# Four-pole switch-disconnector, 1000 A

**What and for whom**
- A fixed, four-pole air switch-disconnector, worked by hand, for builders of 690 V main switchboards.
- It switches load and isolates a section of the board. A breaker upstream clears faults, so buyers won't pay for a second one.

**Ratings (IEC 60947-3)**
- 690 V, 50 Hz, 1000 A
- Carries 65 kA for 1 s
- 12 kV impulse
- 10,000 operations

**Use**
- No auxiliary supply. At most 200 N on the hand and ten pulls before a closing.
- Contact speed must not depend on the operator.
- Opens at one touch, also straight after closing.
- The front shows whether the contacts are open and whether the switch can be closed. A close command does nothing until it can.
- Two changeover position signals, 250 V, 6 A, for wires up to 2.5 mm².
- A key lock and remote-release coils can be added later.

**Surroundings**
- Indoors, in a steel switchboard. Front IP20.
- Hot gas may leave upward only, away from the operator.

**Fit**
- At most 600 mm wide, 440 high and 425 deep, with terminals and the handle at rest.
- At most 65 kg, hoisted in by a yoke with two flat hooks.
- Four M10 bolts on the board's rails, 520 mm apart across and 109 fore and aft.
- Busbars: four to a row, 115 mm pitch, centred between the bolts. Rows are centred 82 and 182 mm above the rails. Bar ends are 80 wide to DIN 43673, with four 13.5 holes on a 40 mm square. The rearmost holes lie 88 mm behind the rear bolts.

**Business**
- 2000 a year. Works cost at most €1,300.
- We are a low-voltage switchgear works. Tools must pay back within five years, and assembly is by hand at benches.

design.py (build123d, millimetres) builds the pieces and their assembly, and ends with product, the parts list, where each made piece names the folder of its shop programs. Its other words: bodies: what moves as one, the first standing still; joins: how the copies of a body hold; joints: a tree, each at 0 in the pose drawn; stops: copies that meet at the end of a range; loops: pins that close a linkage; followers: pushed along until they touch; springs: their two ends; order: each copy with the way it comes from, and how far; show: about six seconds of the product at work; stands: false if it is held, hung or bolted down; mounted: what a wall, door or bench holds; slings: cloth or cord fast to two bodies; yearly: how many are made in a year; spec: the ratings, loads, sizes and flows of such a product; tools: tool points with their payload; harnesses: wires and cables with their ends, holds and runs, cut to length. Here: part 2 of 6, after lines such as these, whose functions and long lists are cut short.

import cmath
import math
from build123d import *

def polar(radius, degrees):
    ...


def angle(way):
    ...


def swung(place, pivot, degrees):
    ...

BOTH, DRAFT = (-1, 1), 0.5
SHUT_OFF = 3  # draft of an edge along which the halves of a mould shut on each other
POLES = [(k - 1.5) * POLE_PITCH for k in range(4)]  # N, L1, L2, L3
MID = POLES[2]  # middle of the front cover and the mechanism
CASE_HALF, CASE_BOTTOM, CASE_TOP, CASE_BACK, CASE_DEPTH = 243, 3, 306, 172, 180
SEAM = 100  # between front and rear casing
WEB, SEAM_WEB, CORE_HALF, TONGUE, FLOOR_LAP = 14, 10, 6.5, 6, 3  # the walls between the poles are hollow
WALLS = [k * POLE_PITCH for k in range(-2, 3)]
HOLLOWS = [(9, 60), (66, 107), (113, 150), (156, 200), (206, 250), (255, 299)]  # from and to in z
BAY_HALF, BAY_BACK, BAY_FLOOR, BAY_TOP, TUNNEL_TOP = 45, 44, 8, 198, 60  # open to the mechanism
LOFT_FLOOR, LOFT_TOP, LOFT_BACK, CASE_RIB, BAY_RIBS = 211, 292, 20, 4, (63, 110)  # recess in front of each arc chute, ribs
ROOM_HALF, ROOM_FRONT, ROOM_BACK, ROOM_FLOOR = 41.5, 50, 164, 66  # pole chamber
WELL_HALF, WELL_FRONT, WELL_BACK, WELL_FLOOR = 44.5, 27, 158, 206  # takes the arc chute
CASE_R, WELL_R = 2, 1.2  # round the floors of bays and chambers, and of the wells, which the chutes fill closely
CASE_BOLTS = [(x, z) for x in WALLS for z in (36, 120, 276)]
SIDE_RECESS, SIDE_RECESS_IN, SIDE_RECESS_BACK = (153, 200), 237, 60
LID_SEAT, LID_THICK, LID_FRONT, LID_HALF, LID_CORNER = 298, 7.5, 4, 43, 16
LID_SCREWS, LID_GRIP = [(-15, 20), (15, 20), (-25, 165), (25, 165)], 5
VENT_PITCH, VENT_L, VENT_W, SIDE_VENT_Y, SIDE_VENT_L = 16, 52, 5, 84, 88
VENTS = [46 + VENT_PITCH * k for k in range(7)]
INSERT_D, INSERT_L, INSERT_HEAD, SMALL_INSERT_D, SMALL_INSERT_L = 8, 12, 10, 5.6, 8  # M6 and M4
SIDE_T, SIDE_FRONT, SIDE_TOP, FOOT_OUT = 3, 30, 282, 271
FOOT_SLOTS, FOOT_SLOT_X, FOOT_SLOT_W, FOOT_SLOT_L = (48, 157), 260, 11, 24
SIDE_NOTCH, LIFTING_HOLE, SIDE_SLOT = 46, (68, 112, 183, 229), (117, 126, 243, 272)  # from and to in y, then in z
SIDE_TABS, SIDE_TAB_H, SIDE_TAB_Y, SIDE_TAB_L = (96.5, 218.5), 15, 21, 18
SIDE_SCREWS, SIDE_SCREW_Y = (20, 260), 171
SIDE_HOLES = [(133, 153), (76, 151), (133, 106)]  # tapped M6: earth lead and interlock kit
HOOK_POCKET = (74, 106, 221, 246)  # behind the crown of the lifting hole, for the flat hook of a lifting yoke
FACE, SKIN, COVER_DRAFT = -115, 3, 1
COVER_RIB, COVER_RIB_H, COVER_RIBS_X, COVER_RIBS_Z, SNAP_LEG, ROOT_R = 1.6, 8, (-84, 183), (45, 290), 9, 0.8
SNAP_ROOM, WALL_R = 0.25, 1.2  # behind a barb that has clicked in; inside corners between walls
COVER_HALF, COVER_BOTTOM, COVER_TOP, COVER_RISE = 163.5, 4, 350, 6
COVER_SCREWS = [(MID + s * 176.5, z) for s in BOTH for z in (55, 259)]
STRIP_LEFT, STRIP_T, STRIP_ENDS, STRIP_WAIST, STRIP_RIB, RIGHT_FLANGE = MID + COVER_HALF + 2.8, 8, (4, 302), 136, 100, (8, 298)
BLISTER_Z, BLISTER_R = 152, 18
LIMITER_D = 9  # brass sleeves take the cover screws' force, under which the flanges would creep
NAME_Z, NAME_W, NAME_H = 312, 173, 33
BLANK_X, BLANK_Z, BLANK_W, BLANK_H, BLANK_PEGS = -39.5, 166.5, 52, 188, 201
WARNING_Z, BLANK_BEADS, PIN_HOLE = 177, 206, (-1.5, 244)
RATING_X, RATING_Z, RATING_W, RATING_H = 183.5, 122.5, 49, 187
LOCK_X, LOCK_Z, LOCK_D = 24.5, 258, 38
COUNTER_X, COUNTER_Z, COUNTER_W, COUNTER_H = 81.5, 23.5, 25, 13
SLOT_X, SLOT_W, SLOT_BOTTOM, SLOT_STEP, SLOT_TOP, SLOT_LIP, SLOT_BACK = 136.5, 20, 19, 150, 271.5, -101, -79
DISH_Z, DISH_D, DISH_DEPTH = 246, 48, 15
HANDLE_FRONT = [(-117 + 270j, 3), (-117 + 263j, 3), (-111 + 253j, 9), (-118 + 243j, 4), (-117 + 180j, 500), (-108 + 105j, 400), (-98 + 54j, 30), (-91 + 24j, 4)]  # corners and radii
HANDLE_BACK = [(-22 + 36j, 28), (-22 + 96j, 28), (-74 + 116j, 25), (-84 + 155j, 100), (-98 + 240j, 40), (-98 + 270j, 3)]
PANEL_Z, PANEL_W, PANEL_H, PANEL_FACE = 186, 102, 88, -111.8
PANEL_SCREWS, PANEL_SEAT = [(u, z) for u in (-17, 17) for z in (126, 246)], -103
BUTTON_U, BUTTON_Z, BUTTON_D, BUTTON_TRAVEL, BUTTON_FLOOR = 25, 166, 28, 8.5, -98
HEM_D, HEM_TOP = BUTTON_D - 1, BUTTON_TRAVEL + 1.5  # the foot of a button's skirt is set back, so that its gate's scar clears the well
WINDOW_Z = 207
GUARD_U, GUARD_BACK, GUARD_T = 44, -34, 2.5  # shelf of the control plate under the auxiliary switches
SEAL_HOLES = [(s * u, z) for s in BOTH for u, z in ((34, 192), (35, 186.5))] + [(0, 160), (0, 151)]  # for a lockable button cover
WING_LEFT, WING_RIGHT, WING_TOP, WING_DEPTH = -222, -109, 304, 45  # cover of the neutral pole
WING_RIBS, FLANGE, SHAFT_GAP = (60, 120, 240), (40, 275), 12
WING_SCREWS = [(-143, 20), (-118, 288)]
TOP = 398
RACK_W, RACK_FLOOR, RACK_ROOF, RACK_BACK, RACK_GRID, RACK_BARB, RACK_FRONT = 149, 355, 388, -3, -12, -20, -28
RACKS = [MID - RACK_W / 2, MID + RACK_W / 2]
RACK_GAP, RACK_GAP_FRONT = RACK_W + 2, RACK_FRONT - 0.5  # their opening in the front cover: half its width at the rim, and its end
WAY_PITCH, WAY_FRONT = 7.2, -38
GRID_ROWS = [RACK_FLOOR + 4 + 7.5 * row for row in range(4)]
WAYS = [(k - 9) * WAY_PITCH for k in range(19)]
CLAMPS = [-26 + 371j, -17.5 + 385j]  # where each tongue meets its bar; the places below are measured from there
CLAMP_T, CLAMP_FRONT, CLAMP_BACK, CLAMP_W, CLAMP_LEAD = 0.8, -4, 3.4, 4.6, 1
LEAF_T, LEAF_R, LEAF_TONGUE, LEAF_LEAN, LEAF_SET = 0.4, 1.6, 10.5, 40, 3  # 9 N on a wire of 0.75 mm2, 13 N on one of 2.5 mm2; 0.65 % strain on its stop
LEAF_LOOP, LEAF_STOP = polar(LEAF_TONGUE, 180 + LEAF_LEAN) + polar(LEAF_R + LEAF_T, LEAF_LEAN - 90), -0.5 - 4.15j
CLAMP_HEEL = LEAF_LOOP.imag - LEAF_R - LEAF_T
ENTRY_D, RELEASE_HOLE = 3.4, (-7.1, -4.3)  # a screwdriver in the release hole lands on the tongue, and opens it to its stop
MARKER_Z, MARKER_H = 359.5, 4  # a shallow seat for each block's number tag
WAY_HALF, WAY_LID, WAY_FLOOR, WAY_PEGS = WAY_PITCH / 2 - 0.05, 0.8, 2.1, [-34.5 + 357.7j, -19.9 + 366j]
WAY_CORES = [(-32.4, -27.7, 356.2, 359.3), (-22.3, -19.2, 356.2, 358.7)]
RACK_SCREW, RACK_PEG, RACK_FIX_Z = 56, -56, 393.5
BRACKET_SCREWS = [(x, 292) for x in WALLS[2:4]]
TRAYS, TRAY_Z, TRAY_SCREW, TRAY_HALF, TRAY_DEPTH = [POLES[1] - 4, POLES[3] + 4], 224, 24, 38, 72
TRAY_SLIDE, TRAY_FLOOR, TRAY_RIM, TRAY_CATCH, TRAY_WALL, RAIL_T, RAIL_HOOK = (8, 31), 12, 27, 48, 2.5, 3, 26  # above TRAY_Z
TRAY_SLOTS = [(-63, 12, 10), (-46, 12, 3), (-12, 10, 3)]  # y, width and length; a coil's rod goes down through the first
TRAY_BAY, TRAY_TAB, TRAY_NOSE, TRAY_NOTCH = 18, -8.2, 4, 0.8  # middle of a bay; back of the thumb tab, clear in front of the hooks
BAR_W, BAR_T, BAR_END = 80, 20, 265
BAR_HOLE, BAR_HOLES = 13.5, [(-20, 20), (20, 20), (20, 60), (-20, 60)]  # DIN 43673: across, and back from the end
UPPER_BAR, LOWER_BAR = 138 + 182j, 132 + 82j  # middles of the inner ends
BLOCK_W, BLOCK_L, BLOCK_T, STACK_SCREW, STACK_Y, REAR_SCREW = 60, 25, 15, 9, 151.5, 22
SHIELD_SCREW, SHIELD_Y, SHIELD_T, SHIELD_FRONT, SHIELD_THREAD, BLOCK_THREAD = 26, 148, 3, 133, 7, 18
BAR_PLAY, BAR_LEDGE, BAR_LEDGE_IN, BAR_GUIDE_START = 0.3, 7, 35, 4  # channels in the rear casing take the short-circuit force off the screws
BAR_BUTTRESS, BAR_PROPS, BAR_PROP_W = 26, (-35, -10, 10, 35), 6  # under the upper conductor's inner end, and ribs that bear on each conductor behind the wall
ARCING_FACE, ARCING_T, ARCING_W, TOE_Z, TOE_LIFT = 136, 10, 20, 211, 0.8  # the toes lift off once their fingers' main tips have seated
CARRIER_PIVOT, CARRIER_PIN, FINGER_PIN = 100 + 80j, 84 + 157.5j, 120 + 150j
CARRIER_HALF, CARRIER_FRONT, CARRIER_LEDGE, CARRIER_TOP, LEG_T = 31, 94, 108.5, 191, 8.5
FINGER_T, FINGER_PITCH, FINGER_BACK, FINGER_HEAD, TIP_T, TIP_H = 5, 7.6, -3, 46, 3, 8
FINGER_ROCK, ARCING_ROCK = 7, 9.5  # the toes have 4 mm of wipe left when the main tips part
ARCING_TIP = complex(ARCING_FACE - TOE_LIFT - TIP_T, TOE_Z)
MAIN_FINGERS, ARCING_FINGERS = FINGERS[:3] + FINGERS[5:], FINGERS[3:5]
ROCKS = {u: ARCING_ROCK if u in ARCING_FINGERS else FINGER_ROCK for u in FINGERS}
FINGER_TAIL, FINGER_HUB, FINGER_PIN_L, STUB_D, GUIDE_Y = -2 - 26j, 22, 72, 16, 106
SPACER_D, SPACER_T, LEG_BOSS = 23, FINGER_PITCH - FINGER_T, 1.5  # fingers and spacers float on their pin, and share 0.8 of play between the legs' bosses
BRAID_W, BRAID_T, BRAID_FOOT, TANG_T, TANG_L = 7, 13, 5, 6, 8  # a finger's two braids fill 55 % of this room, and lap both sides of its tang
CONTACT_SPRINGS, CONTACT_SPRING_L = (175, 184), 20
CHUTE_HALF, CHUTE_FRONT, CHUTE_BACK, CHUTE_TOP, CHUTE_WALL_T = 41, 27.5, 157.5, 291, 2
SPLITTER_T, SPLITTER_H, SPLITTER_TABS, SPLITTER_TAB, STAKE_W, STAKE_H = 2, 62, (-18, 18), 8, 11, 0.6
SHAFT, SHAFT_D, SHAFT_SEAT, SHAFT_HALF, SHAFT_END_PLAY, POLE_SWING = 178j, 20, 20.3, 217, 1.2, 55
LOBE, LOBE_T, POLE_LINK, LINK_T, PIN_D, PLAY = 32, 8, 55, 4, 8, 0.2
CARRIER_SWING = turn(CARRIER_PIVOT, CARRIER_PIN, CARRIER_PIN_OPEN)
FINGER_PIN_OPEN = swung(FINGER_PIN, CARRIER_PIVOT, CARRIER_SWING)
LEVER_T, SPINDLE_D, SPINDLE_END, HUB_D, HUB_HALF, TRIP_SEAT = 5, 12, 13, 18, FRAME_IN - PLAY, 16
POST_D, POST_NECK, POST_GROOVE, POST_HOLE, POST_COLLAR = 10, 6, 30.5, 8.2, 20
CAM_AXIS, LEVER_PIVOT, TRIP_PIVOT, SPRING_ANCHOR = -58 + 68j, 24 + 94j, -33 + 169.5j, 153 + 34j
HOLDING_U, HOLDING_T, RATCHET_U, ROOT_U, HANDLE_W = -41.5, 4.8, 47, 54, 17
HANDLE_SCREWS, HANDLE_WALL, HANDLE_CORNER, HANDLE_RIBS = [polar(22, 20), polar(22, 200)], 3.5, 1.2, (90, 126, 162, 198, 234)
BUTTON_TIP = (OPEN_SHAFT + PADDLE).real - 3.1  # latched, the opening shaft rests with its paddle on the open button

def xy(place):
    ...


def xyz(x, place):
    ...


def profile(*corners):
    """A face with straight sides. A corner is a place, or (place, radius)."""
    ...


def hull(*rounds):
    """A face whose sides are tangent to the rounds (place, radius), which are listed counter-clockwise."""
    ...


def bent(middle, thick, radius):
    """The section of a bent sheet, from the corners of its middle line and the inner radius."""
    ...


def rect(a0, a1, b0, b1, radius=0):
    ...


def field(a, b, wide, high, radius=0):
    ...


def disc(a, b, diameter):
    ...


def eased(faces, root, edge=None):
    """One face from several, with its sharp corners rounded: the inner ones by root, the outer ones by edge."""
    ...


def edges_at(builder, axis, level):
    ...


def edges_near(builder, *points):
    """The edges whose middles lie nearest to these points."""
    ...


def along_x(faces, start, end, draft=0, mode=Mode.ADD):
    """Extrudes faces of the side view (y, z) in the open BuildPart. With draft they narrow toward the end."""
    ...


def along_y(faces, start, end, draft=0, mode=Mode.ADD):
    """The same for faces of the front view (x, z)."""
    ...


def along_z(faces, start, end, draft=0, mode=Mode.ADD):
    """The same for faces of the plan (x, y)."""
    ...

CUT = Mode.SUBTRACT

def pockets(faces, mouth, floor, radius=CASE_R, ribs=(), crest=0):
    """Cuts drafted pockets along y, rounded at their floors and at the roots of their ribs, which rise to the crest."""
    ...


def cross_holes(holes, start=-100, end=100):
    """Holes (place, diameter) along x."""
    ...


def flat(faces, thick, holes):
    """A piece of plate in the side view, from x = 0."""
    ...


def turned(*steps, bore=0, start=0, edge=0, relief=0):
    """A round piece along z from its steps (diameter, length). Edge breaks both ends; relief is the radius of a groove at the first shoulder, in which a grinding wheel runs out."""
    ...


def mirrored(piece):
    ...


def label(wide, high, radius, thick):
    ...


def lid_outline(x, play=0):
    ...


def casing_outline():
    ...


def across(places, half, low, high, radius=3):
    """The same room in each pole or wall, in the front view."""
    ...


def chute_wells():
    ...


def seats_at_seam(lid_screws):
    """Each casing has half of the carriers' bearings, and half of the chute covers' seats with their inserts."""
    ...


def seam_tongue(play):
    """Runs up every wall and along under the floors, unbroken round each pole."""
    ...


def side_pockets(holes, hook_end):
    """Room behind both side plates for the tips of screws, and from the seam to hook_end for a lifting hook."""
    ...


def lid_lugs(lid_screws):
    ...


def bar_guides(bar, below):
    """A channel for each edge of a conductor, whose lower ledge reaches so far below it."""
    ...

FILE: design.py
def make_rear_casing():
    bars = [(x, bar.imag) for x in POLES for bar in (LOWER_BAR, UPPER_BAR)]
    ends, boss = WALLS[::4], INSERT_D / 2 + 3
    end_hollows = [(SIDE_SCREWS[0] + boss, HOLLOWS[0][1]), *HOLLOWS[1:4], (HOLLOWS[4][0], SIDE_SCREWS[1] - boss), (SIDE_SCREWS[1] + boss, HOLLOWS[5][1])]
    with BuildPart() as casing:
        along_y(casing_outline(), CASE_DEPTH, SEAM, DRAFT)
        along_y(rect(POLES[0] - BAY_HALF - 2, POLES[3] + BAY_HALF + 2, -5, CASE_TOP + 5), CASE_DEPTH, CASE_BACK, SHUT_OFF, CUT)
        # from the seam: pole chambers, chute wells and the rooms under the poles
        pockets(across(POLES, ROOM_HALF, ROOM_FLOOR, LOFT_TOP), SEAM, ROOM_BACK)
        pockets(chute_wells(), SEAM, WELL_BACK, WELL_R)
        pockets(across(POLES, BAY_HALF, BAY_FLOOR, TUNNEL_TOP), SEAM, CASE_BACK - 5)
        along_y(lid_lugs(LID_SCREWS[2:]), ROOM_BACK, WELL_BACK, DRAFT)
        for bar, below in ((LOWER_BAR, BAR_LEDGE), (UPPER_BAR, BAR_BUTTRESS)):
            along_y(bar_guides(bar, below), ROOM_BACK, bar.real + BAR_GUIDE_START, DRAFT)
        seats_at_seam(LID_SCREWS[2:])
        side_pockets([hole for hole in SIDE_HOLES if hole[0] > SEAM], HOOK_POCKET[1])
        # the tongue locates the front casing, and keeps gas and soot from crossing the seam to the next pole, the bolts or the closing spring
        along_y(seam_tongue(0.1), SEAM, SEAM - TONGUE, 1)
        # from the back: ribs, a collar round each terminal and its screws, hollow walls
        along_y([field(x, z + BLOCK_T / 2, 2 * BAY_HALF + 6, BAR_T + BLOCK_T + 14, 6) for x, z in bars] + across(POLES, CASE_RIB / 2, BAY_FLOOR, LOFT_TOP, 1), CASE_BACK, CASE_DEPTH - 1, 1)
        along_y([field(x, z + BLOCK_T / 2, BAR_W + 8, BAR_T + BLOCK_T + 6, 2) for x, z in bars], CASE_DEPTH, CASE_BACK, 1, CUT)
        along_y([field(x + u, z + BLOCK_T / 2, BAR_PROP_W, BAR_T + BLOCK_T + 10) for x, z in bars for u in BAR_PROPS], CASE_BACK, CASE_DEPTH - 1, 1)
        for start, end, draft in ((ROOM_BACK, ROOM_BACK - CASE_R, -DRAFT), (ROOM_BACK, CASE_BACK, DRAFT), (CASE_DEPTH, CASE_BACK, DRAFT)):
            along_y([field(x, z, BAR_W + 2 * BAR_PLAY, BAR_T + 2 * BAR_PLAY, 0.5) for x, z in bars], start, end, draft, CUT)
        along_y([rect(x - CORE_HALF - 0.5, x + CORE_HALF + 0.5, *zs, 3) for x in WALLS for zs in (end_hollows if x in ends else HOLLOWS)], CASE_DEPTH, SEAM + SEAM_WEB, DRAFT, CUT)
        along_y([face for z in SIDE_SCREWS for face in across(ends, 4, z - (8 if z < SHAFT.imag else 2.5), z + 4, 2)], SEAM - TONGUE, SIDE_SCREW_Y - boss, DRAFT, CUT)
        along_y([disc(x, z, 6.8) for x, z in CASE_BOLTS], SEAM - TONGUE, SEAM + SEAM_WEB, DRAFT, CUT)
        along_y([disc(x, z, 6.8) for x, z in rear_screws()], ROOM_BACK, CASE_BACK, DRAFT, CUT)
        # seats and inserts for the side plates
        for s in BOTH:
            along_x([disc(SIDE_SCREW_Y, z, 16) for z in SIDE_SCREWS], s * (CASE_HALF - 2), s * CASE_HALF)
            for diameter, depth in ((INSERT_HEAD + 0.4, 1), (INSERT_D, INSERT_L + 3)):
                cross_holes([(complex(SIDE_SCREW_Y, z), diameter) for z in SIDE_SCREWS], s * CASE_HALF, s * (CASE_HALF - depth))
    return casing.part


def rear_screws():
    return [(x + s * REAR_SCREW, bar.imag + (BAR_T + BLOCK_T) / 2) for bar in (UPPER_BAR, LOWER_BAR) for x in POLES for s in BOTH]


def make_chute_cover():
    """Its underside is z = 0. The gas leaves upward through the slots and along both sides."""
    with BuildPart() as lid:
        along_z(lid_outline(0), 0, LID_THICK, 1)
        along_z([field(0, y, 70, 5) for y in (CHUTE_FRONT + 4, CHUTE_BACK - 4)], 0, CHUTE_TOP + 3 - LID_SEAT, 1)  # ribs that hold the chute down
        along_z([field(0, y, VENT_L, VENT_W, 2) for y in VENTS] + [field(s * LID_HALF, SIDE_VENT_Y, 11, SIDE_VENT_L, 2) for s in BOTH], LID_THICK, 0, 1, CUT)
        along_z([disc(u, y, 11) for u, y in LID_SCREWS], LID_THICK, LID_GRIP, 1, CUT)
        along_z([disc(u, y, 4.6) for u, y in LID_SCREWS], LID_GRIP, 0, 1, CUT)
    return lid.part


def make_right_side_plate():
    """Its inner face is x = 0. Two tabs hook into the front casing, the lower one tapped for the earth lead; the foot takes two M10 bolts."""
    mid, foot, low = SIDE_T / 2, FOOT_OUT - CASE_HALF, 3 * SIDE_T
    front, back, sill, crown = LIFTING_HOLE
    with BuildPart() as plate:
        along_x(profile(complex(SIDE_FRONT, low), complex(CASE_DEPTH, low), (complex(CASE_DEPTH, SIDE_TOP), 2), (complex(SIDE_FRONT, SIDE_TOP), 2)), 0, SIDE_T)
        along_y(bent([complex(mid, low), complex(mid, mid), complex(foot, mid)], SIDE_T, SIDE_T), SIDE_FRONT, CASE_DEPTH)
        for corner, radius in zip(plate.edges().filter_by(Axis.Z).group_by(Axis.X)[-1].sort_by(Axis.Y), (8, 2)):
            fillet(corner, radius)
        along_x(rect(0, SIDE_NOTCH, SIDE_TABS[0] + SIDE_TAB_H / 2, SIDE_TABS[1] - SIDE_TAB_H / 2, 6), -1, SIDE_T + 1, mode=CUT)
        for z in SIDE_TABS:
            along_z(bent([complex(mid, SIDE_FRONT + 1), complex(mid, SIDE_TAB_Y + mid), complex(-SIDE_TAB_L, SIDE_TAB_Y + mid)], SIDE_T, SIDE_T), z - SIDE_TAB_H / 2, z + SIDE_TAB_H / 2)
        along_x(profile((complex(front, sill), 2), (complex(back, sill), 2), (complex(back, crown), 20), (complex(front, crown), 20)), -1, SIDE_T + 1, mode=CUT)
        along_x(rect(*SIDE_SLOT, 1.5), -1, SIDE_T + 1, mode=CUT)
        cross_holes([(complex(SIDE_SCREW_Y, z), 7) for z in SIDE_SCREWS] + [(complex(*hole), 6) for hole in SIDE_HOLES], -1, SIDE_T + 1)
        along_y(disc(WALLS[-1] - CASE_HALF, SIDE_TABS[0], 6), SIDE_TAB_Y, SIDE_TAB_Y + SIDE_T, mode=CUT)
        along_z([field(FOOT_SLOT_X - CASE_HALF, y, FOOT_SLOT_W, FOOT_SLOT_L, FOOT_SLOT_W / 2) for y in FOOT_SLOTS], -1, SIDE_T + 1, mode=CUT)
    return plate.part


def make_left_side_plate():
    return mirrored(make_right_side_plate())


def make_side_label():
    return label(46, 45, 1, 0.2)


def make_serial_label():
    return label(18, 36, 1, 0.2)


# ---------------------------------------------------------------- Covers, drawn along y
def trough_relief():
    """In the side view: below their step, the walls of the handle's trough end at the lip."""
    low, lean = SLOT_BOTTOM - 5, (SLOT_BACK - SLOT_LIP) * math.tan(math.radians(SHUT_OFF))
    return profile(complex(SLOT_LIP, low), complex(SLOT_LIP, SLOT_STEP), complex(SLOT_BACK, SLOT_STEP + lean), complex(SLOT_BACK, low))


def make_front_cover():
    grow = -FACE * math.tan(math.radians(COVER_DRAFT))
    left, right, bottom, top, inside = MID - COVER_HALF - grow, MID + COVER_HALF + grow, COVER_BOTTOM - grow, COVER_TOP + COVER_RISE, FACE + SKIN
    ball = (DISH_D**2 / 4 + DISH_DEPTH**2) / (2 * DISH_DEPTH)
    slot = (SLOT_X - SLOT_W / 2, SLOT_X + SLOT_W / 2)
    with BuildPart() as cover:
        loft([Plane.XZ * rect(left, right, bottom, top, 3), Plane.XZ.offset(-FACE) * rect(left + grow, right - grow, COVER_BOTTOM, COVER_TOP, 3)], ruled=True)
        fillet(cover.faces().sort_by(Axis.Y)[0].edges(), 1.5)
        along_y([rect(COVER_SCREWS[0][0] - 9, left + SKIN, *FLANGE, 2), rect(right - SKIN, CASE_HALF - 7, *RIGHT_FLANGE, 2)], 0, -SKIN, COVER_DRAFT)
        fillet(edges_near(cover, (left, -SKIN, sum(FLANGE) / 2), (right, -SKIN, sum(RIGHT_FLANGE) / 2)), ROOT_R)
        along_y([disc(x, z, 14) for x, z in COVER_SCREWS[2:]], 0, -SKIN, COVER_DRAFT)
        loft([Plane.XZ.offset(-y) * rect(left + wall, right - wall, bottom + wall, z - SKIN, 1.5) for y, wall, z in ((0, SKIN, top), (inside, SKIN + grow, COVER_TOP))], ruled=True, mode=CUT)
        # walls of the handle's trough
        along_y(rect(slot[0] - 2, slot[1] + 2, SLOT_BOTTOM - 2, SLOT_TOP + 2), inside, SLOT_BACK, COVER_DRAFT)
        along_x(trough_relief(), slot[0] - SKIN, slot[1] + SKIN, mode=CUT)
        fillet(edges_at(cover, Axis.Y, inside), ROOT_R)
        # ribs behind the face, and lugs that the blanks snap over
        along_y([field(MID, z, 2 * COVER_HALF - SKIN, COVER_RIB) for z in COVER_RIBS_Z] + across(COVER_RIBS_X, COVER_RIB / 2, COVER_BOTTOM + 1.5, COVER_TOP - 1.5, 0), inside, inside + COVER_RIB_H, DRAFT)
        along_y([field(x + s * (half + 1), z, 2, 7) for x, z, half in ((LOCK_X, LOCK_Z, LOCK_D / 2 - 3), (COUNTER_X, COUNTER_Z, COUNTER_W / 2 - 3)) for s in BOTH], inside, FACE + 1.5 + SNAP_LEG, DRAFT)
        # finger dish and slot of the handle
        with Locations(Location((SLOT_X, FACE + DISH_DEPTH - ball, DISH_Z), (-90, 0, 0))):
            Sphere(ball + SKIN, arc_size1=math.degrees(math.asin((ball - DISH_DEPTH + 1) / (ball + SKIN))), align=None)
            Sphere(ball, mode=CUT)
        along_y(rect(*slot, SLOT_BOTTOM, SLOT_TOP), FACE, SLOT_BACK, COVER_DRAFT, CUT)
        # windows, seats of the blanks and labels
        along_y([field(MID, PANEL_Z, PANEL_W, PANEL_H, 3), field(BLANK_X, BLANK_Z, BLANK_W, BLANK_H, 1), disc(*PIN_HOLE, 6),
                 disc(LOCK_X, LOCK_Z, LOCK_D - 6), field(COUNTER_X, COUNTER_Z, COUNTER_W - 6, COUNTER_H - 5)], FACE, inside, COVER_DRAFT, CUT)
        along_y([disc(LOCK_X, LOCK_Z, LOCK_D), field(COUNTER_X, COUNTER_Z, COUNTER_W, COUNTER_H, 1.5)], FACE, FACE + 1.5, COVER_DRAFT, CUT)
        along_y([field(MID, NAME_Z, NAME_W + 1, NAME_H + 1, 4.5), field(RATING_X, RATING_Z, RATING_W + 1, RATING_H + 1, 2.5)], FACE, FACE + 0.5, mode=CUT)
        along_y([field(BLANK_X - 9, BLANK_Z + s * BLANK_BEADS / 2, 50, 1.5) for s in BOTH], FACE, FACE - 0.4)
        along_y([disc(BLANK_X, BLANK_Z + s * BLANK_PEGS / 2, 3.8) for s in BOTH], inside, inside + 3)  # locate the blanking plate
        # openings for the terminal racks and the pole shaft
        along_y(rect(MID - RACK_GAP, MID + RACK_GAP, top - 10, top + 5), 0, RACK_GAP_FRONT, SHUT_OFF, CUT)
        along_y(rect(left - 25, left + 10, SHAFT.imag - SHAFT_GAP, SHAFT.imag + SHAFT_GAP), 0, -SHAFT_GAP, SHUT_OFF, CUT)
        along_y([disc(x, z, LIMITER_D) for x, z in COVER_SCREWS], 0, -SKIN, mode=CUT)
    return cover.part


def make_cover_strip():
    """Lies over the cover's right flange, under its two screws."""
    left, right, wall, seat, floor = STRIP_LEFT, CASE_HALF, 2, 15, 2.5 - STRIP_T
    (bottom, top), waist, shoulder, rib = STRIP_ENDS, right - 5, SIDE_RECESS[1], 1.5
    blister = lambda radius: disc(0, BLISTER_Z, 2 * radius) & rect(-30, -SKIN, bottom, top)
    cells = [(bottom + wall, STRIP_RIB, right), (STRIP_RIB + rib, STRIP_WAIST - wall, right), (BLISTER_Z + BLISTER_R + rib, shoulder + wall, waist), (shoulder + wall + rib, top - wall, right)]
    corners = [(left, bottom, 0), (right, bottom, 3), (right, STRIP_WAIST, 0), (waist, STRIP_WAIST + 4, 0), (waist, shoulder, 0), (right, shoulder, 0), (right, top, 3), (left, top, 0)]
    bosses = [disc(x, z, seat + 2 * wall) for x, z in COVER_SCREWS[2:]]
    with BuildPart() as strip:
        along_y(profile(*[(complex(x, z), radius) for x, z, radius in corners]), -SKIN, -STRIP_T, 1)
        # blister over the interlock drive
        for radius, inset, mode in ((BLISTER_R, 0, Mode.ADD), (BLISTER_R - wall, wall, CUT)):
            with BuildPart(mode=mode) as dome:
                along_x(blister(radius), left, right)
                along_y(rect(left + 0.5 + inset, right - 6.5 - inset, bottom, top), -SKIN, -30, 1, Mode.INTERSECT)
                if mode == CUT:
                    fillet(dome.edges().filter_by(GeomType.LINE, reverse=True), WALL_R)
        along_y([eased([cell], 1) for low, high, edge in cells for cell in (rect(left + wall, edge - wall, low, high) - bosses).faces()], -SKIN, floor, 1, CUT)  # hollow behind
        fillet(edges_at(strip, Axis.Y, floor), ROOT_R)
        along_y([disc(x, z, seat) for x, z in COVER_SCREWS[2:]], -STRIP_T, -2 * SKIN, 1, CUT)
        along_y([disc(x, z, LIMITER_D) for x, z in COVER_SCREWS[2:]], 0, -STRIP_T, mode=CUT)
    return strip.part


def make_side_cover():
    (low_x, low_z), (high_x, high_z), inside = *WING_SCREWS, SKIN - WING_DEPTH
    rim = lambda wall, radius: rect(WING_LEFT + wall, WING_RIGHT - wall, COVER_BOTTOM + wall, WING_TOP - wall, radius)
    front = lambda wall, radius: rect(WING_LEFT + wall + 1, WING_RIGHT - wall - 1, COVER_BOTTOM + wall + 2, WING_TOP - wall - 3, radius)
    wells = lambda wide: [disc(low_x, low_z, wide), rect(high_x - wide / 2, high_x + 30, high_z - wide / 2, high_z + 30, wide / 2)]
    with BuildPart() as cover:
        loft([Plane.XZ * rim(0, 3), Plane.XZ.offset(WING_DEPTH) * front(0, 3)])
        fillet(cover.faces().sort_by(Axis.Y)[0].edges(), 1)
        with BuildPart(mode=CUT):
            loft([Plane.XZ * rim(SKIN, 1.5), Plane.XZ.offset(-inside) * front(SKIN, 1.5)])
            along_y(wells(17), inside, 0, 1, CUT)
        along_y([rect(WING_LEFT + 2, WING_RIGHT - 2, z - COVER_RIB / 2, z + COVER_RIB / 2) for z in WING_RIBS], inside, inside + COVER_RIB_H, DRAFT)
        along_y(rect(low_x - COVER_RIB / 2, low_x + COVER_RIB / 2, 6.5, low_z), inside, inside + COVER_RIB_H, DRAFT)  # ties the well to the wall
        fillet(edges_at(cover, Axis.Y, inside), ROOT_R)
        # a well for the lower screw, a corner niche for the upper one
        along_y(wells(13), -WING_DEPTH, -SKIN, 1, CUT)
        along_y([disc(x, z, 4.6) for x, z in WING_SCREWS], 0, -SKIN, mode=CUT)
        # room for the front cover's flange and the pole shaft
        along_y(rect(WING_RIGHT - 6, WING_RIGHT + 1, FLANGE[0] - 1, FLANGE[1] + 1), 0, -SKIN - 0.5, SHUT_OFF, CUT)
        along_y(rect(WING_RIGHT - 6, WING_RIGHT + 1, SHAFT.imag - SHAFT_GAP, SHAFT.imag + SHAFT_GAP), 0, -SHAFT_GAP, SHUT_OFF, CUT)
    return cover.part


def make_blanking_plate():
    with BuildPart() as plate:
        along_z(field(0, 0, BLANK_W + 10, BLANK_PEGS + 12, 3), 0, 2, 1)
        along_z([disc(0, s * BLANK_PEGS / 2, 4) for s in BOTH], 0, 2, mode=CUT)
    return plate.part


def snap_blank(head, half):
    """A flush plug whose two legs snap over lugs behind the cover; z = 0 is its seat."""
    catch = -SNAP_LEG - SNAP_ROOM
    end = catch - 2.5
    with BuildPart() as blank:
        along_y([profile(*[complex(s * (half + u), z) for u, z in ((-1.3, 0), (0, 0), (0, catch), (0.95, catch), (0.95, catch - 0.5), (-0.2, end), (-1.1, end))]) for s in BOTH], -3, 3)
        along_z(field(0, 0, 4 * half, 5), 0, end, 1, Mode.INTERSECT)
        along_z(head, 0, 1.5, 1)
        fillet(edges_at(blank, Axis.Z, 0).filter_by(Axis.Y).sort_by_distance((0, 0, 0))[:2], ROOT_R)
    return blank.part


def make_lock_blank():
    return snap_blank(disc(0, 0, LOCK_D - 1.6), LOCK_D / 2 - 3.25)


def make_counter_blank():
    return snap_blank(field(0, 0, COUNTER_W - 1.6, COUNTER_H - 1.6, 1), COUNTER_W / 2 - 3.25)


def make_name_plate():
    return label(NAME_W, NAME_H, 4, 0.5)


def make_rating_label():
    return label(RATING_W, RATING_H, 2, 0.3)


def make_warning_label():
    return label(BLANK_W - 2, 31, 2, 0.2)


def make_control_plate():
    """About x = 0. Two wells guide the buttons; the flags pass behind the three windows."""
    back, wells = PANEL_FACE + 2.5, [(s * BUTTON_U, BUTTON_Z) for s in BOTH]
    with BuildPart() as plate:
        along_y(field(0, PANEL_Z, PANEL_W + 8, PANEL_H + 12, 4), back, PANEL_FACE, 1)
        along_y([disc(*well, BUTTON_D + 5) for well in wells], back, BUTTON_FLOOR + 2, 1)
        fillet(edges_at(plate, Axis.Y, back).filter_by(lambda edge: edge.is_closed), ROOT_R)
        for u, z in PANEL_SCREWS:  # stepped ears
            up = 1 if z > PANEL_Z else -1
            along_y(rect(u - 6, u + 6, *sorted((z - up * 10.5, z - up * 7))), PANEL_FACE + 1, PANEL_SEAT - 1, 1)
            along_y(rect(u - 6, u + 6, *sorted((z - up * 9, z + up * 6)), 1), PANEL_SEAT - 2.5, PANEL_SEAT, 1)
        # a wing that shuts the slot behind the handle, and a shelf that keeps a finger in the slot from the switches' tabs
        edge = PANEL_W / 2 + 4
        loft([Plane.XZ.offset(-y) * rect(u, u + SKIN, SLOT_STEP - grow, 216 + grow) for y, u, grow in ((PANEL_FACE, edge - 0.2, 0), (SLOT_BACK + 2.8, edge + 1.7, 0.6))])
        along_y(rect(edge + 2.2, SLOT_X - MID + SLOT_W / 2 + SKIN, SLOT_STEP, SLOT_TOP + SKIN), SLOT_BACK + 2.8, SLOT_BACK + 0.3, 1)
        fillet(edges_near(plate, (edge, back, PANEL_Z), (edge + 4.5, SLOT_BACK + 0.3, PANEL_Z)), WALL_R)
        for left, right, root in ((GUARD_U, edge + 2.8, back), (edge + 1.7, SLOT_X - MID + SLOT_W / 2, SLOT_BACK + 2.8)):
            along_y(rect(left, right, SLOT_STEP + 0.2, SLOT_STEP + 0.2 + GUARD_T), root, GUARD_BACK, DRAFT)
        along_y([disc(*well, BUTTON_D + 0.7) for well in wells], PANEL_FACE, BUTTON_FLOOR, DRAFT, CUT)
        fillet(edges_at(plate, Axis.Y, BUTTON_FLOOR), 0.5)
        along_y([field(u, WINDOW_Z, 20, 16, 7.5) for u, _ in wells] + [field(0, WINDOW_Z, 15, 12, 5.5)], PANEL_FACE, back, 1, CUT)
        along_y([disc(*at, 3.5) for at in SEAL_HOLES] + [disc(*well, PIN_D + 0.3) for well in wells] + [disc(*at, 4.5) for at in PANEL_SCREWS], PANEL_FACE, BUTTON_FLOOR + 2, mode=CUT)
    return plate.part


def make_button():
    """Along z, which points at the operator; z = 0 is the floor of its well."""
    face, tip = 15, BUTTON_FLOOR - BUTTON_TIP
    rim, stem, hem = BUTTON_D / 2, PIN_D / 2, HEM_D / 2
    with BuildPart() as button:
        revolve(Plane.XZ * profile(complex(1.5, tip), complex(stem - 0.05, tip), stem - 0.05 - 2.75j, 3 - 2.75j, 3 - 2j, stem - 0.05 - 2j, (complex(stem + 0.1, face - 2), 0.5), (complex(rim - 2, face - 2), 0.5),
                                   complex(rim - 1.8, BUTTON_TRAVEL), complex(hem - 0.05, BUTTON_TRAVEL), complex(hem, HEM_TOP), complex(rim, HEM_TOP), (complex(rim - 0.15, face), 1),
                                   complex(rim - 2.5, face), complex(rim - 3.5, face - 0.4), complex(0, face - 0.4), complex(0, face - 2), (complex(1.3, face - 2), 0.5)), Axis.Z)
    return button.part


def make_handle():
    """About the camshaft, its middle plane at x = 0; ribbed on both sides."""
    half = HANDLE_W / 2
    face = profile(*[(place - CAM_AXIS, radius) for place, radius in HANDLE_FRONT + HANDLE_BACK])
    holes = [(0j, SPINDLE_D + 0.2)] + [(place, POST_D + 0.3) for place in HANDLE_SCREWS]
    bosses = [disc(*xy(place), diameter + 2 * HANDLE_WALL) for place, diameter in holes]
    with BuildSketch() as cells:
        add(face)
        offset(amount=-HANDLE_WALL + 0.6)
        add([field(0, z - CAM_AXIS.imag, 140, 2.5) for z in HANDLE_RIBS] + bosses, mode=CUT)
        add(across([0], 1.25, -50, HANDLE_RIBS[0] - CAM_AXIS.imag, 0), mode=CUT)
        Rectangle(90, 2.5, angle(HANDLE_SCREWS[0]), mode=CUT)
    rounded = [Face(pocket.outer_wire().offset_2d(-HANDLE_CORNER).offset_2d(HANDLE_CORNER)) for pocket in cells.faces()]
    with BuildPart() as handle:
        for s in BOTH:
            along_x(face, 0, s * half, 1)
            along_x(rounded, s * half, s * HANDLE_WALL / 2, 1, CUT)
            fillet(edges_at(handle, Axis.X, s * HANDLE_WALL / 2), ROOT_R)
            along_x([disc(*xy(place), diameter) for place, diameter in holes], 0, s * half, -DRAFT, CUT)
    return handle.part


# ---------------------------------------------------------------- Secondary terminals and trays
def make_terminal_carrier():
    """About x = 0. It shuts the cover's back above the casing and carries both racks."""
    with BuildPart() as carrier:
        wide, low = COVER_HALF - 1.5, CASE_TOP - 22
        along_y(profile(*[complex(s * u, z) for s in (1, -1) for u, z in ((wide, low), (wide, COVER_TOP - 2), (RACK_W, COVER_TOP - 2), (RACK_W, TOP))[::s]]), RACK_BACK, 0)
        along_y(rect(-RACK_W, RACK_W, TOP - 9, TOP), 0, 6, 1)
        along_y(across([k * (RACK_W - 1) / 3 for k in range(-3, 4)], 1, CASE_TOP + 1, TOP - 8, 0), 0, LID_FRONT - 0.5, 1)  # ribs
        along_y([field(0, z, 2 * RACK_W - 2, 2) for z in (CASE_TOP + 4, COVER_TOP - 4)], 0, LID_FRONT - 0.5, 1)
        bosses = [x - MID + RACK_SCREW for x in RACKS]
        along_y([rect(a, b, TOP - 7, TOP - 2) for a, b in ((2.5 - RACK_W, bosses[0] - 3.5), (bosses[0] + 3.5, bosses[1] - 3.5), (bosses[1] + 3.5, RACK_W - 2.5))], 6, 0, 1, CUT)
        along_y([disc(u, RACK_FIX_Z, 6.8) for u in bosses], 6, 8, 1)  # cover the screws' tips
        along_y([disc(x - MID + RACK_PEG, RACK_FIX_Z, 3.8) for x in RACKS], RACK_BACK, RACK_BACK - 3)
        along_y([disc(u, RACK_FIX_Z, 2.8) for u in bosses] + [disc(x - MID, z, 4.6) for x, z in BRACKET_SCREWS], RACK_BACK, 9, mode=CUT)
    return carrier.part


def barb_windows(inset=0, top=RACK_ROOF + 0.1):
    return across(WAYS, 2.9 - inset, RACK_ROOF - 2.4 + inset, top, 0)


def make_terminal_rack():
    """About x = 0. Nineteen ways, each with a sprung tab above and a wire window below."""
    half, ways, floor, tip = RACK_W / 2, len(WAYS) * WAY_PITCH / 2, RACK_FLOOR - SKIN, RACK_BARB - 2.5
    slant = profile(complex(RACK_FRONT, RACK_FLOOR + 5), complex(RACK_FRONT + 5, RACK_ROOF + 3), complex(RACK_FRONT, RACK_ROOF + 3))
    with BuildPart() as rack:
        along_y(rect(-half, half, floor, TOP), RACK_BACK, RACK_BACK - SKIN, DRAFT)
        along_y(rect(-half, half, floor, RACK_ROOF + 2), RACK_BACK, RACK_FRONT, DRAFT)
        along_y(rect(-ways - 0.2, ways + 0.2, RACK_FLOOR - 0.15, TOP), RACK_FRONT, RACK_GRID, DRAFT, CUT)
        along_x(slant, -half, half, mode=CUT)
        # each tab has a lead-in, and a core from behind frees its barb
        along_y(across(WAYS, 2.4, RACK_ROOF - 0.8, RACK_ROOF + 1.2, 0), RACK_GRID, tip, DRAFT)
        along_x(profile(*[complex(y, RACK_ROOF + z) for y, z in ((tip, 0.3), (tip, -0.9), (RACK_BARB, -0.9))]), -ways, ways, mode=CUT)
        along_y(barb_windows(), RACK_BACK, RACK_BARB, DRAFT, CUT)
        along_y([field(u, z, WAY_PITCH - 1.8, 5.8) for u in WAYS for z in GRID_ROWS], RACK_GRID, RACK_BACK - 2, 1, CUT)
        along_y(across(WAYS, 1.8, floor - 1, RACK_FLOOR + 1, 0), RACK_FRONT, RACK_GRID - 3, 1, CUT)
        along_y(rect(-ways, ways, floor + 1.4, floor + 2.8, 0.5), RACK_BACK, RACK_GRID + 1.5, DRAFT, CUT)  # cores out the floor
        with BuildPart(mode=CUT):  # the ends are hollow
            along_y(across([s * (half - 3.1) for s in BOTH], 1.7, floor + 2, RACK_ROOF, 1), RACK_BACK, RACK_FRONT + 2, DRAFT)
            along_x(Pos(2, 0) * slant, -half, half, mode=CUT)
        along_y([disc(RACK_SCREW, RACK_FIX_Z, 4), disc(RACK_PEG, RACK_FIX_Z, 4)], RACK_BACK, RACK_GRID, mode=CUT)
    return rack.part


def way_outline():
    top, bottom, step = RACK_ROOF - 0.1, RACK_FLOOR, RACK_BARB + SNAP_ROOM
    return profile(complex(RACK_GRID, bottom), complex(RACK_GRID, top), complex(step, top), complex(step, top - 0.8), (complex(-27, top - 0.8), 1),
                   -30 + 375j, (-34 + 374.5j, 1), (WAY_FRONT + 362j, 2), complex(WAY_FRONT, bottom))


def wire_entries(mode):
    for place in CLAMPS:
        along_y(disc(0, place.imag - ENTRY_D / 2, ENTRY_D), WAY_FRONT, place.real + CLAMP_FRONT, DRAFT, mode)
        along_y(rect(-1.5, 1.5, *[place.imag + z for z in RELEASE_HOLE]), WAY_FRONT, place.real + CLAMP_FRONT, DRAFT, mode)
    along_y(field(0, MARKER_Z, 3, MARKER_H), WAY_FRONT, WAY_FRONT + 0.8, 2, mode)


def leaf_apex(radius):
    """Where the leaf's leg and tongue would meet, at this radius about its loop."""
    return LEAF_LOOP + polar(radius / math.sin(math.radians(LEAF_LEAN / 2)), 180 + LEAF_LEAN / 2)


def clamp_rooms(mode):
    """Each fits round its clamp, and in front follows the leaf's loop and tongue."""
    front, back, top, bottom, clear = CLAMP_FRONT - 0.1, CLAMP_BACK + CLAMP_T + 0.1, CLAMP_T + 0.1, CLAMP_HEEL - CLAMP_T - 0.1, LEAF_R + LEAF_T + 0.3
    apex = leaf_apex(clear)
    sill = apex + polar((front - apex.real) / math.cos(math.radians(LEAF_LEAN)), LEAF_LEAN)
    room = profile(complex(front, top), (complex(back, top), 1.5), (complex(back, bottom), 1.5), complex(-0.1, bottom), complex(-0.1, apex.imag), (apex, clear), sill)
    along_x([Pos(*xy(place)) * room for place in CLAMPS], WAY_LID - WAY_HALF, WAY_FLOOR, DRAFT, mode)


def make_terminal_block():
    """About x = 0. Two tiers, each with a wire entry and, below it, a release hole. Its toe hooks into the rack below, and a tab of the rack snaps over its step."""
    mouth = WAY_LID - WAY_HALF
    with BuildPart() as block:
        along_x(way_outline(), mouth, WAY_HALF, DRAFT)
        along_x(rect(RACK_GRID - 1, RACK_GRID + 4, RACK_FLOOR + 1.3, RACK_FLOOR + 3.5, 0.8), mouth + 0.3, -mouth - 0.3, DRAFT)
        wire_entries(CUT)
        # rooms of the clamps, in each a rib that carries the leaf's loop and stops its tongue, channels for the leads, cores and holes for the lid's pegs
        clamp_rooms(CUT)
        along_x([hull((place + LEAF_LOOP, LEAF_R - 0.05), (place + LEAF_STOP, 0.6)) for place in CLAMPS], WAY_FLOOR, mouth, DRAFT)
        along_x([rect(place.real + CLAMP_LEAD - 1.5, place.real + CLAMP_LEAD + 1.5, RACK_FLOOR - 1, place.imag + CLAMP_HEEL) for place in CLAMPS], mouth, WAY_FLOOR - 0.5, DRAFT, CUT)
        along_x([rect(*core, 0.5) for core in WAY_CORES], mouth, WAY_FLOOR, DRAFT, CUT)
        cross_holes([(place, 1.8) for place in WAY_PEGS], mouth, WAY_FLOOR)
    return block.part


def make_terminal_lid():
    """Shuts the block's open side over the clamps."""
    with BuildPart() as lid:
        along_x(way_outline(), WAY_LID - WAY_HALF, -WAY_HALF, 1)
        along_x([disc(*xy(place), 1.8) for place in WAY_PEGS], WAY_LID - WAY_HALF, WAY_LID - WAY_HALF + 2)
    return lid.part


def make_terminal_clamp():
    """Its bar carries the current and its heel takes the leaf's thrust, so that no plastic keeps up the contact force."""
    back, bar, heel = CLAMP_BACK + CLAMP_T / 2, CLAMP_T / 2, CLAMP_HEEL - CLAMP_T / 2
    with BuildPart() as clamp:
        along_x(bent([complex(CLAMP_FRONT, bar), complex(back, bar), complex(back, heel), complex(0, heel)], CLAMP_T, CLAMP_T), WAY_FLOOR - CLAMP_W, WAY_FLOOR)
    return clamp.part


def make_terminal_spring():
    """As it sits between the clamp's bar and heel; free, it stands LEAF_SET degrees wider."""
    apex = leaf_apex(LEAF_R + LEAF_T / 2)
    with BuildPart() as leaf:
        along_x(bent([complex(CLAMP_BACK - 1, apex.imag), apex, polar(LEAF_T / 2, LEAF_LEAN - 90)], LEAF_T, LEAF_R), WAY_FLOOR - CLAMP_W, WAY_FLOOR)
    return leaf.part


def rail_hooks(half, inner, outer):
    """Four fields of the tray rail, from and to a distance beyond the edges of the tray's slide."""
    return [rect(s * RAIL_HOOK - half, s * RAIL_HOOK + half, *sorted((z + out * inner, z + out * outer))) for s in BOTH for z, out in zip(TRAY_SLIDE, BOTH)]


def rail_windows():
    return rail_hooks(8, -4, 0.4)


def make_tray_rail():
    """The origin lies between its screws. Four hooks guide the tray sideways, and a nose catches its thumb tab."""
    lip = -RAIL_T - TRAY_WALL - 0.2
    with BuildPart() as rail:
        along_y(profile(*[(complex(s * u, z), 3) for s in (1, -1) for u, z in ((TRAY_HALF, -6), (TRAY_HALF, TRAY_SLIDE[1] + 6), (12, TRAY_CATCH + 6))[::s]]), 0, -RAIL_T, 1)
        along_y(rail_hooks(7, -3, 2.8), 0, lip - 2, DRAFT)
        along_y(rail_windows(), 0, lip, SHUT_OFF, CUT)
        along_y(field(0, TRAY_CATCH, TRAY_NOSE, 6, 0.3), -RAIL_T, TRAY_TAB - TRAY_NOTCH - 0.1, DRAFT)
        along_y([disc(s * TRAY_SCREW, 0, 4.6) for s in BOTH], -RAIL_T, 0, DRAFT, CUT)
    return rail.part


def make_accessory_tray():
    """Two empty bays, with slots that an option snaps into: coils on the left, over the release shafts' arms, and switches on the right, over a lobe's tail.
    It slides out sideways once its thumb tab is bent forward; the tab has a notch for the rail's nose, and a lead-in on each side."""
    back, front, face = -RAIL_T, -RAIL_T - TRAY_WALL, TRAY_TAB - TRAY_WALL
    tab = [(7, face, 0), (7, TRAY_TAB - 1.1, 0), (TRAY_NOSE / 2 + 1.5, TRAY_TAB, 0), (TRAY_NOSE / 2, TRAY_TAB, 0), (TRAY_NOSE / 2, TRAY_TAB - TRAY_NOTCH, 0.2)]
    bays = [rect(*sorted((s, s * (TRAY_HALF - TRAY_WALL))), TRAY_WALL - TRAY_DEPTH, front) - rect(-8, 8, face - 0.5, back) for s in BOTH]
    with BuildPart() as tray:
        along_z(rect(-TRAY_HALF, TRAY_HALF, -TRAY_DEPTH, back, 3), TRAY_RIM, TRAY_FLOOR, DRAFT)
        for z in TRAY_SLIDE:
            along_z(rect(3 - TRAY_HALF, TRAY_HALF - 3, front, back, 1), TRAY_RIM, z, DRAFT)
        along_z(profile(*[(complex(s * u, y), radius) for s in (1, -1) for u, y, radius in tab[::s]]), TRAY_RIM, TRAY_CATCH + 10, DRAFT)
        along_z([eased([bay.face()], 1.5) for bay in bays], TRAY_RIM, TRAY_FLOOR + TRAY_WALL, 1, CUT)
        fillet(edges_at(tray, Axis.Z, TRAY_FLOOR + TRAY_WALL), WALL_R)
        along_z(rect(-5, 5, face + 1.7, front - 0.2, 1), TRAY_FLOOR, TRAY_RIM - 5, 1, CUT)
        along_z([field(s * TRAY_BAY, *slot, 1) for s in BOTH for slot in TRAY_SLOTS], TRAY_FLOOR + TRAY_WALL, TRAY_FLOOR, 1, CUT)
    return tray.part


# ---------------------------------------------------------------- Current path
def conductor(inner_end):
    """From its inner end along +y. The outer end is a bar end 80: four holes of 13.5, 20 and 60 from the end, 40 across."""
    length = BAR_END - inner_end.real
    along_y(field(0, 0, BAR_W, BAR_T), 0, length)
    along_z([disc(u, length - back, BAR_HOLE) for u, back in BAR_HOLES], -BAR_T, BAR_T, mode=CUT)

def make_upper_conductor():
    with BuildPart() as bar:
        conductor(UPPER_BAR)
        along_z([disc(s * STACK_SCREW, STACK_Y - UPPER_BAR.real, 6.6) for s in BOTH], -BAR_T, BAR_T, mode=CUT)
        for diameter, depth in ((4, SHIELD_THREAD), (3.3, SHIELD_THREAD + 3)):
            along_z([disc(s * SHIELD_SCREW, SHIELD_Y - UPPER_BAR.real, diameter) for s in BOTH], -BAR_T / 2, depth - BAR_T / 2, mode=CUT)
    return bar.part


def make_lower_conductor():
    with BuildPart() as bar:
        conductor(LOWER_BAR)
        along_z([disc(s * STACK_SCREW, STACK_Y - LOWER_BAR.real, 6) for s in BOTH], -BAR_T, BAR_T, mode=CUT)
    return bar.part


def make_conductor_block():
    """Screwed on a conductor and drawn against the rear wall; the origin lies between the upright screws."""
    with BuildPart() as block:
        along_z(field(0, 0, BLOCK_W, BLOCK_L), 0, BLOCK_T)
        along_z([disc(s * STACK_SCREW, 0, 6.6) for s in BOTH], 0, BLOCK_T, mode=CUT)
        for diameter, depth in ((6, BLOCK_THREAD), (5, BLOCK_L)):
            along_y([disc(s * REAR_SCREW, BLOCK_T / 2, diameter) for s in BOTH], BLOCK_L / 2, BLOCK_L / 2 - depth, mode=CUT)
    return block.part


def make_arcing_block():
    with BuildPart() as block:
        along_z(field(0, 0, BLOCK_W, BLOCK_L), 0, ARCING_T)
        along_z([disc(s * STACK_SCREW, 0, 6) for s in BOTH], 0, ARCING_T, mode=CUT)
    return block.part


def make_arc_runner():
    """Brazed on the arcing block; its nose takes the arc and leads it up into the chute."""
    heel, nose = 9 + 1j, -18 + 1j
    tip = nose + polar(38, 56)
    with BuildPart() as runner:
        along_x(bent([heel, nose, tip], SPLITTER_T, 2), -20, 20)
        fillet([runner.edges().sort_by_distance(xyz(s * 20, end))[0] for s in BOTH for end in (heel, tip)], 3)
    return runner.part


def make_fixed_contact():
    return label(BLOCK_W, 12, 0, TIP_T)


def make_arcing_contact():
    return label(ARCING_W, ARCING_T, 0, TIP_T)


def make_tip():
    return label(FINGER_T, TIP_H, 0, TIP_T)


def make_gas_shield():
    """Under the upper conductor, the origin between its screws. The closed fingers' hubs turn in its hollow face, which keeps the arc's gas from the shunts."""
    origin = complex(SHIELD_Y, UPPER_BAR.imag - BAR_T / 2)
    front, hub, half = SHIELD_FRONT - SHIELD_Y, FINGER_PIN - origin, BAR_W / 2
    low, rear, flange, shoulder = hub.imag - 9, front + SHIELD_T, BAR_LEDGE_IN - 1, UPPER_BAR.real + BAR_GUIDE_START - 1 - SHIELD_Y
    plan = [(half, front - 6), (half, shoulder), (flange, shoulder), (flange, 10)]
    with BuildPart() as shield:
        along_x(profile(front, 10, 10 - SHIELD_T * 1j, (complex(rear + 0.5, -SHIELD_T), 1.5), (complex(rear, low), 2), complex(front - 3.5, low), complex(front - 3.5, hub.imag + 5), complex(front, hub.imag + 10)), -half, half)
        along_z(profile(*[(complex(s * u, y), 2) for s in (1, -1) for u, y in plan[::s]]), 0, low, 1, Mode.INTERSECT)
        cross_holes([(hub, SPACER_D + 0.8)])
        along_z([disc(s * SHIELD_SCREW, 0, 4.5) for s in BOTH] + [rect(-STACK_SCREW - 8, STACK_SCREW + 8, STACK_Y - SHIELD_Y - 8, 20, 6)], -SHIELD_T, 0, 1, CUT)
    return shield.part


def finger(rock, *head):
    """About its pin, as it stands when closed. The braids are brazed to the tang on its tail; when it has rocked open, its heel meets the carrier's ledge."""
    heel, seat = swung(CARRIER_LEDGE + 3 - FINGER_PIN.real - 15j, 0, rock), UPPER_BAR.real - 2 * TIP_T - FINGER_PIN.real
    blade = profile(FINGER_TAIL - 5, FINGER_TAIL + 5, 8 + 0j, (complex(seat, 24), 8), (complex(seat, FINGER_HEAD), 3), *head, FINGER_BACK + 0j, -7 - 5j)
    tang = field(*xy(FINGER_TAIL), TANG_T, 2 * TANG_L)
    return flat(eased([blade, tang, disc(0, 0, FINGER_HUB), hull((heel, 3), (-2.5 - 4j, 8))], 0.9), FINGER_T, [(0, PIN_D)])


def make_main_finger():
    """Its head stands in the comb."""
    return finger(FINGER_ROCK, (complex(FINGER_BACK, FINGER_HEAD), 3))


def make_arcing_finger():
    """It has a main tip like the others. Its tipped toe meets the arcing contact before the main tips close, and leaves it after they have parted."""
    toe = ARCING_TIP - FINGER_PIN
    top = toe.imag + TIP_H / 2 + 2
    return finger(ARCING_ROCK, (complex(toe.real, FINGER_HEAD + 6), 3), (complex(toe.real, top), 2), (complex(2, top), 5), (complex(FINGER_BACK, FINGER_HEAD), 10))


def make_finger_spacer():
    """Seated in the carrier's hollow, it props the pin against a fault's force."""
    return turned((SPACER_D, SPACER_T), bore=PIN_D)


def make_finger_pin():
    return turned((PIN_D - 0.1, FINGER_PIN_L), start=-FINGER_PIN_L / 2, edge=0.5)


def shunt(fingers, foot):
    """Two braids of 25 mm2 for each finger, drawn as one band that sweeps round behind the carrier's pivot. Their lower ends are compacted into one foot, which is brazed on the conductor's end."""
    lean = CARRIER_SWING - ROCKS[fingers[0]]
    tail, down = FINGER_PIN_OPEN + swung(FINGER_TAIL, 0, lean) - LOWER_BAR, polar(1, lean - 90)
    bow = complex((CARRIER_PIVOT - LOWER_BAR).real - 4)
    with BuildPart() as braids:
        for u in fingers:
            along_x(bent([tail + down, tail + 2 * TANG_L * down, bow, complex(-BRAID_FOOT)], BRAID_T, 10), u - BRAID_W / 2, u + BRAID_W / 2)
        along_x(Pos(*xy(tail)) * Rot(0, 0, lean) * field(0, 0, TANG_T, 2 * TANG_L), -CARRIER_HALF, CARRIER_HALF, mode=CUT)
        along_y(foot, 0, -BRAID_FOOT)
    return braids.part


def shunt_foot(fingers, low, play=0):
    half = fingers[-1] + BRAID_W / 2 + play
    return rect(-half, half, low - play, BRAID_T / 2 + play)


def make_main_shunt():
    return shunt(MAIN_FINGERS, (shunt_foot(MAIN_FINGERS, -BAR_T / 2) - shunt_foot(ARCING_FINGERS, -BRAID_T / 2, FINGER_PITCH - BRAID_W)).face())


def make_arcing_shunt():
    return shunt(ARCING_FINGERS, shunt_foot(ARCING_FINGERS, -BRAID_T / 2))


def spring_floor(u, z):
    """Where a contact spring's pocket ends, so that all springs have one fitted length."""
    lever, rock = z - 2.75 - FINGER_PIN.imag, math.radians(ROCKS[u])
    return complex(FINGER_PIN.real + FINGER_BACK / math.cos(rock) + lever * math.tan(rock) - CONTACT_SPRING_L, z)
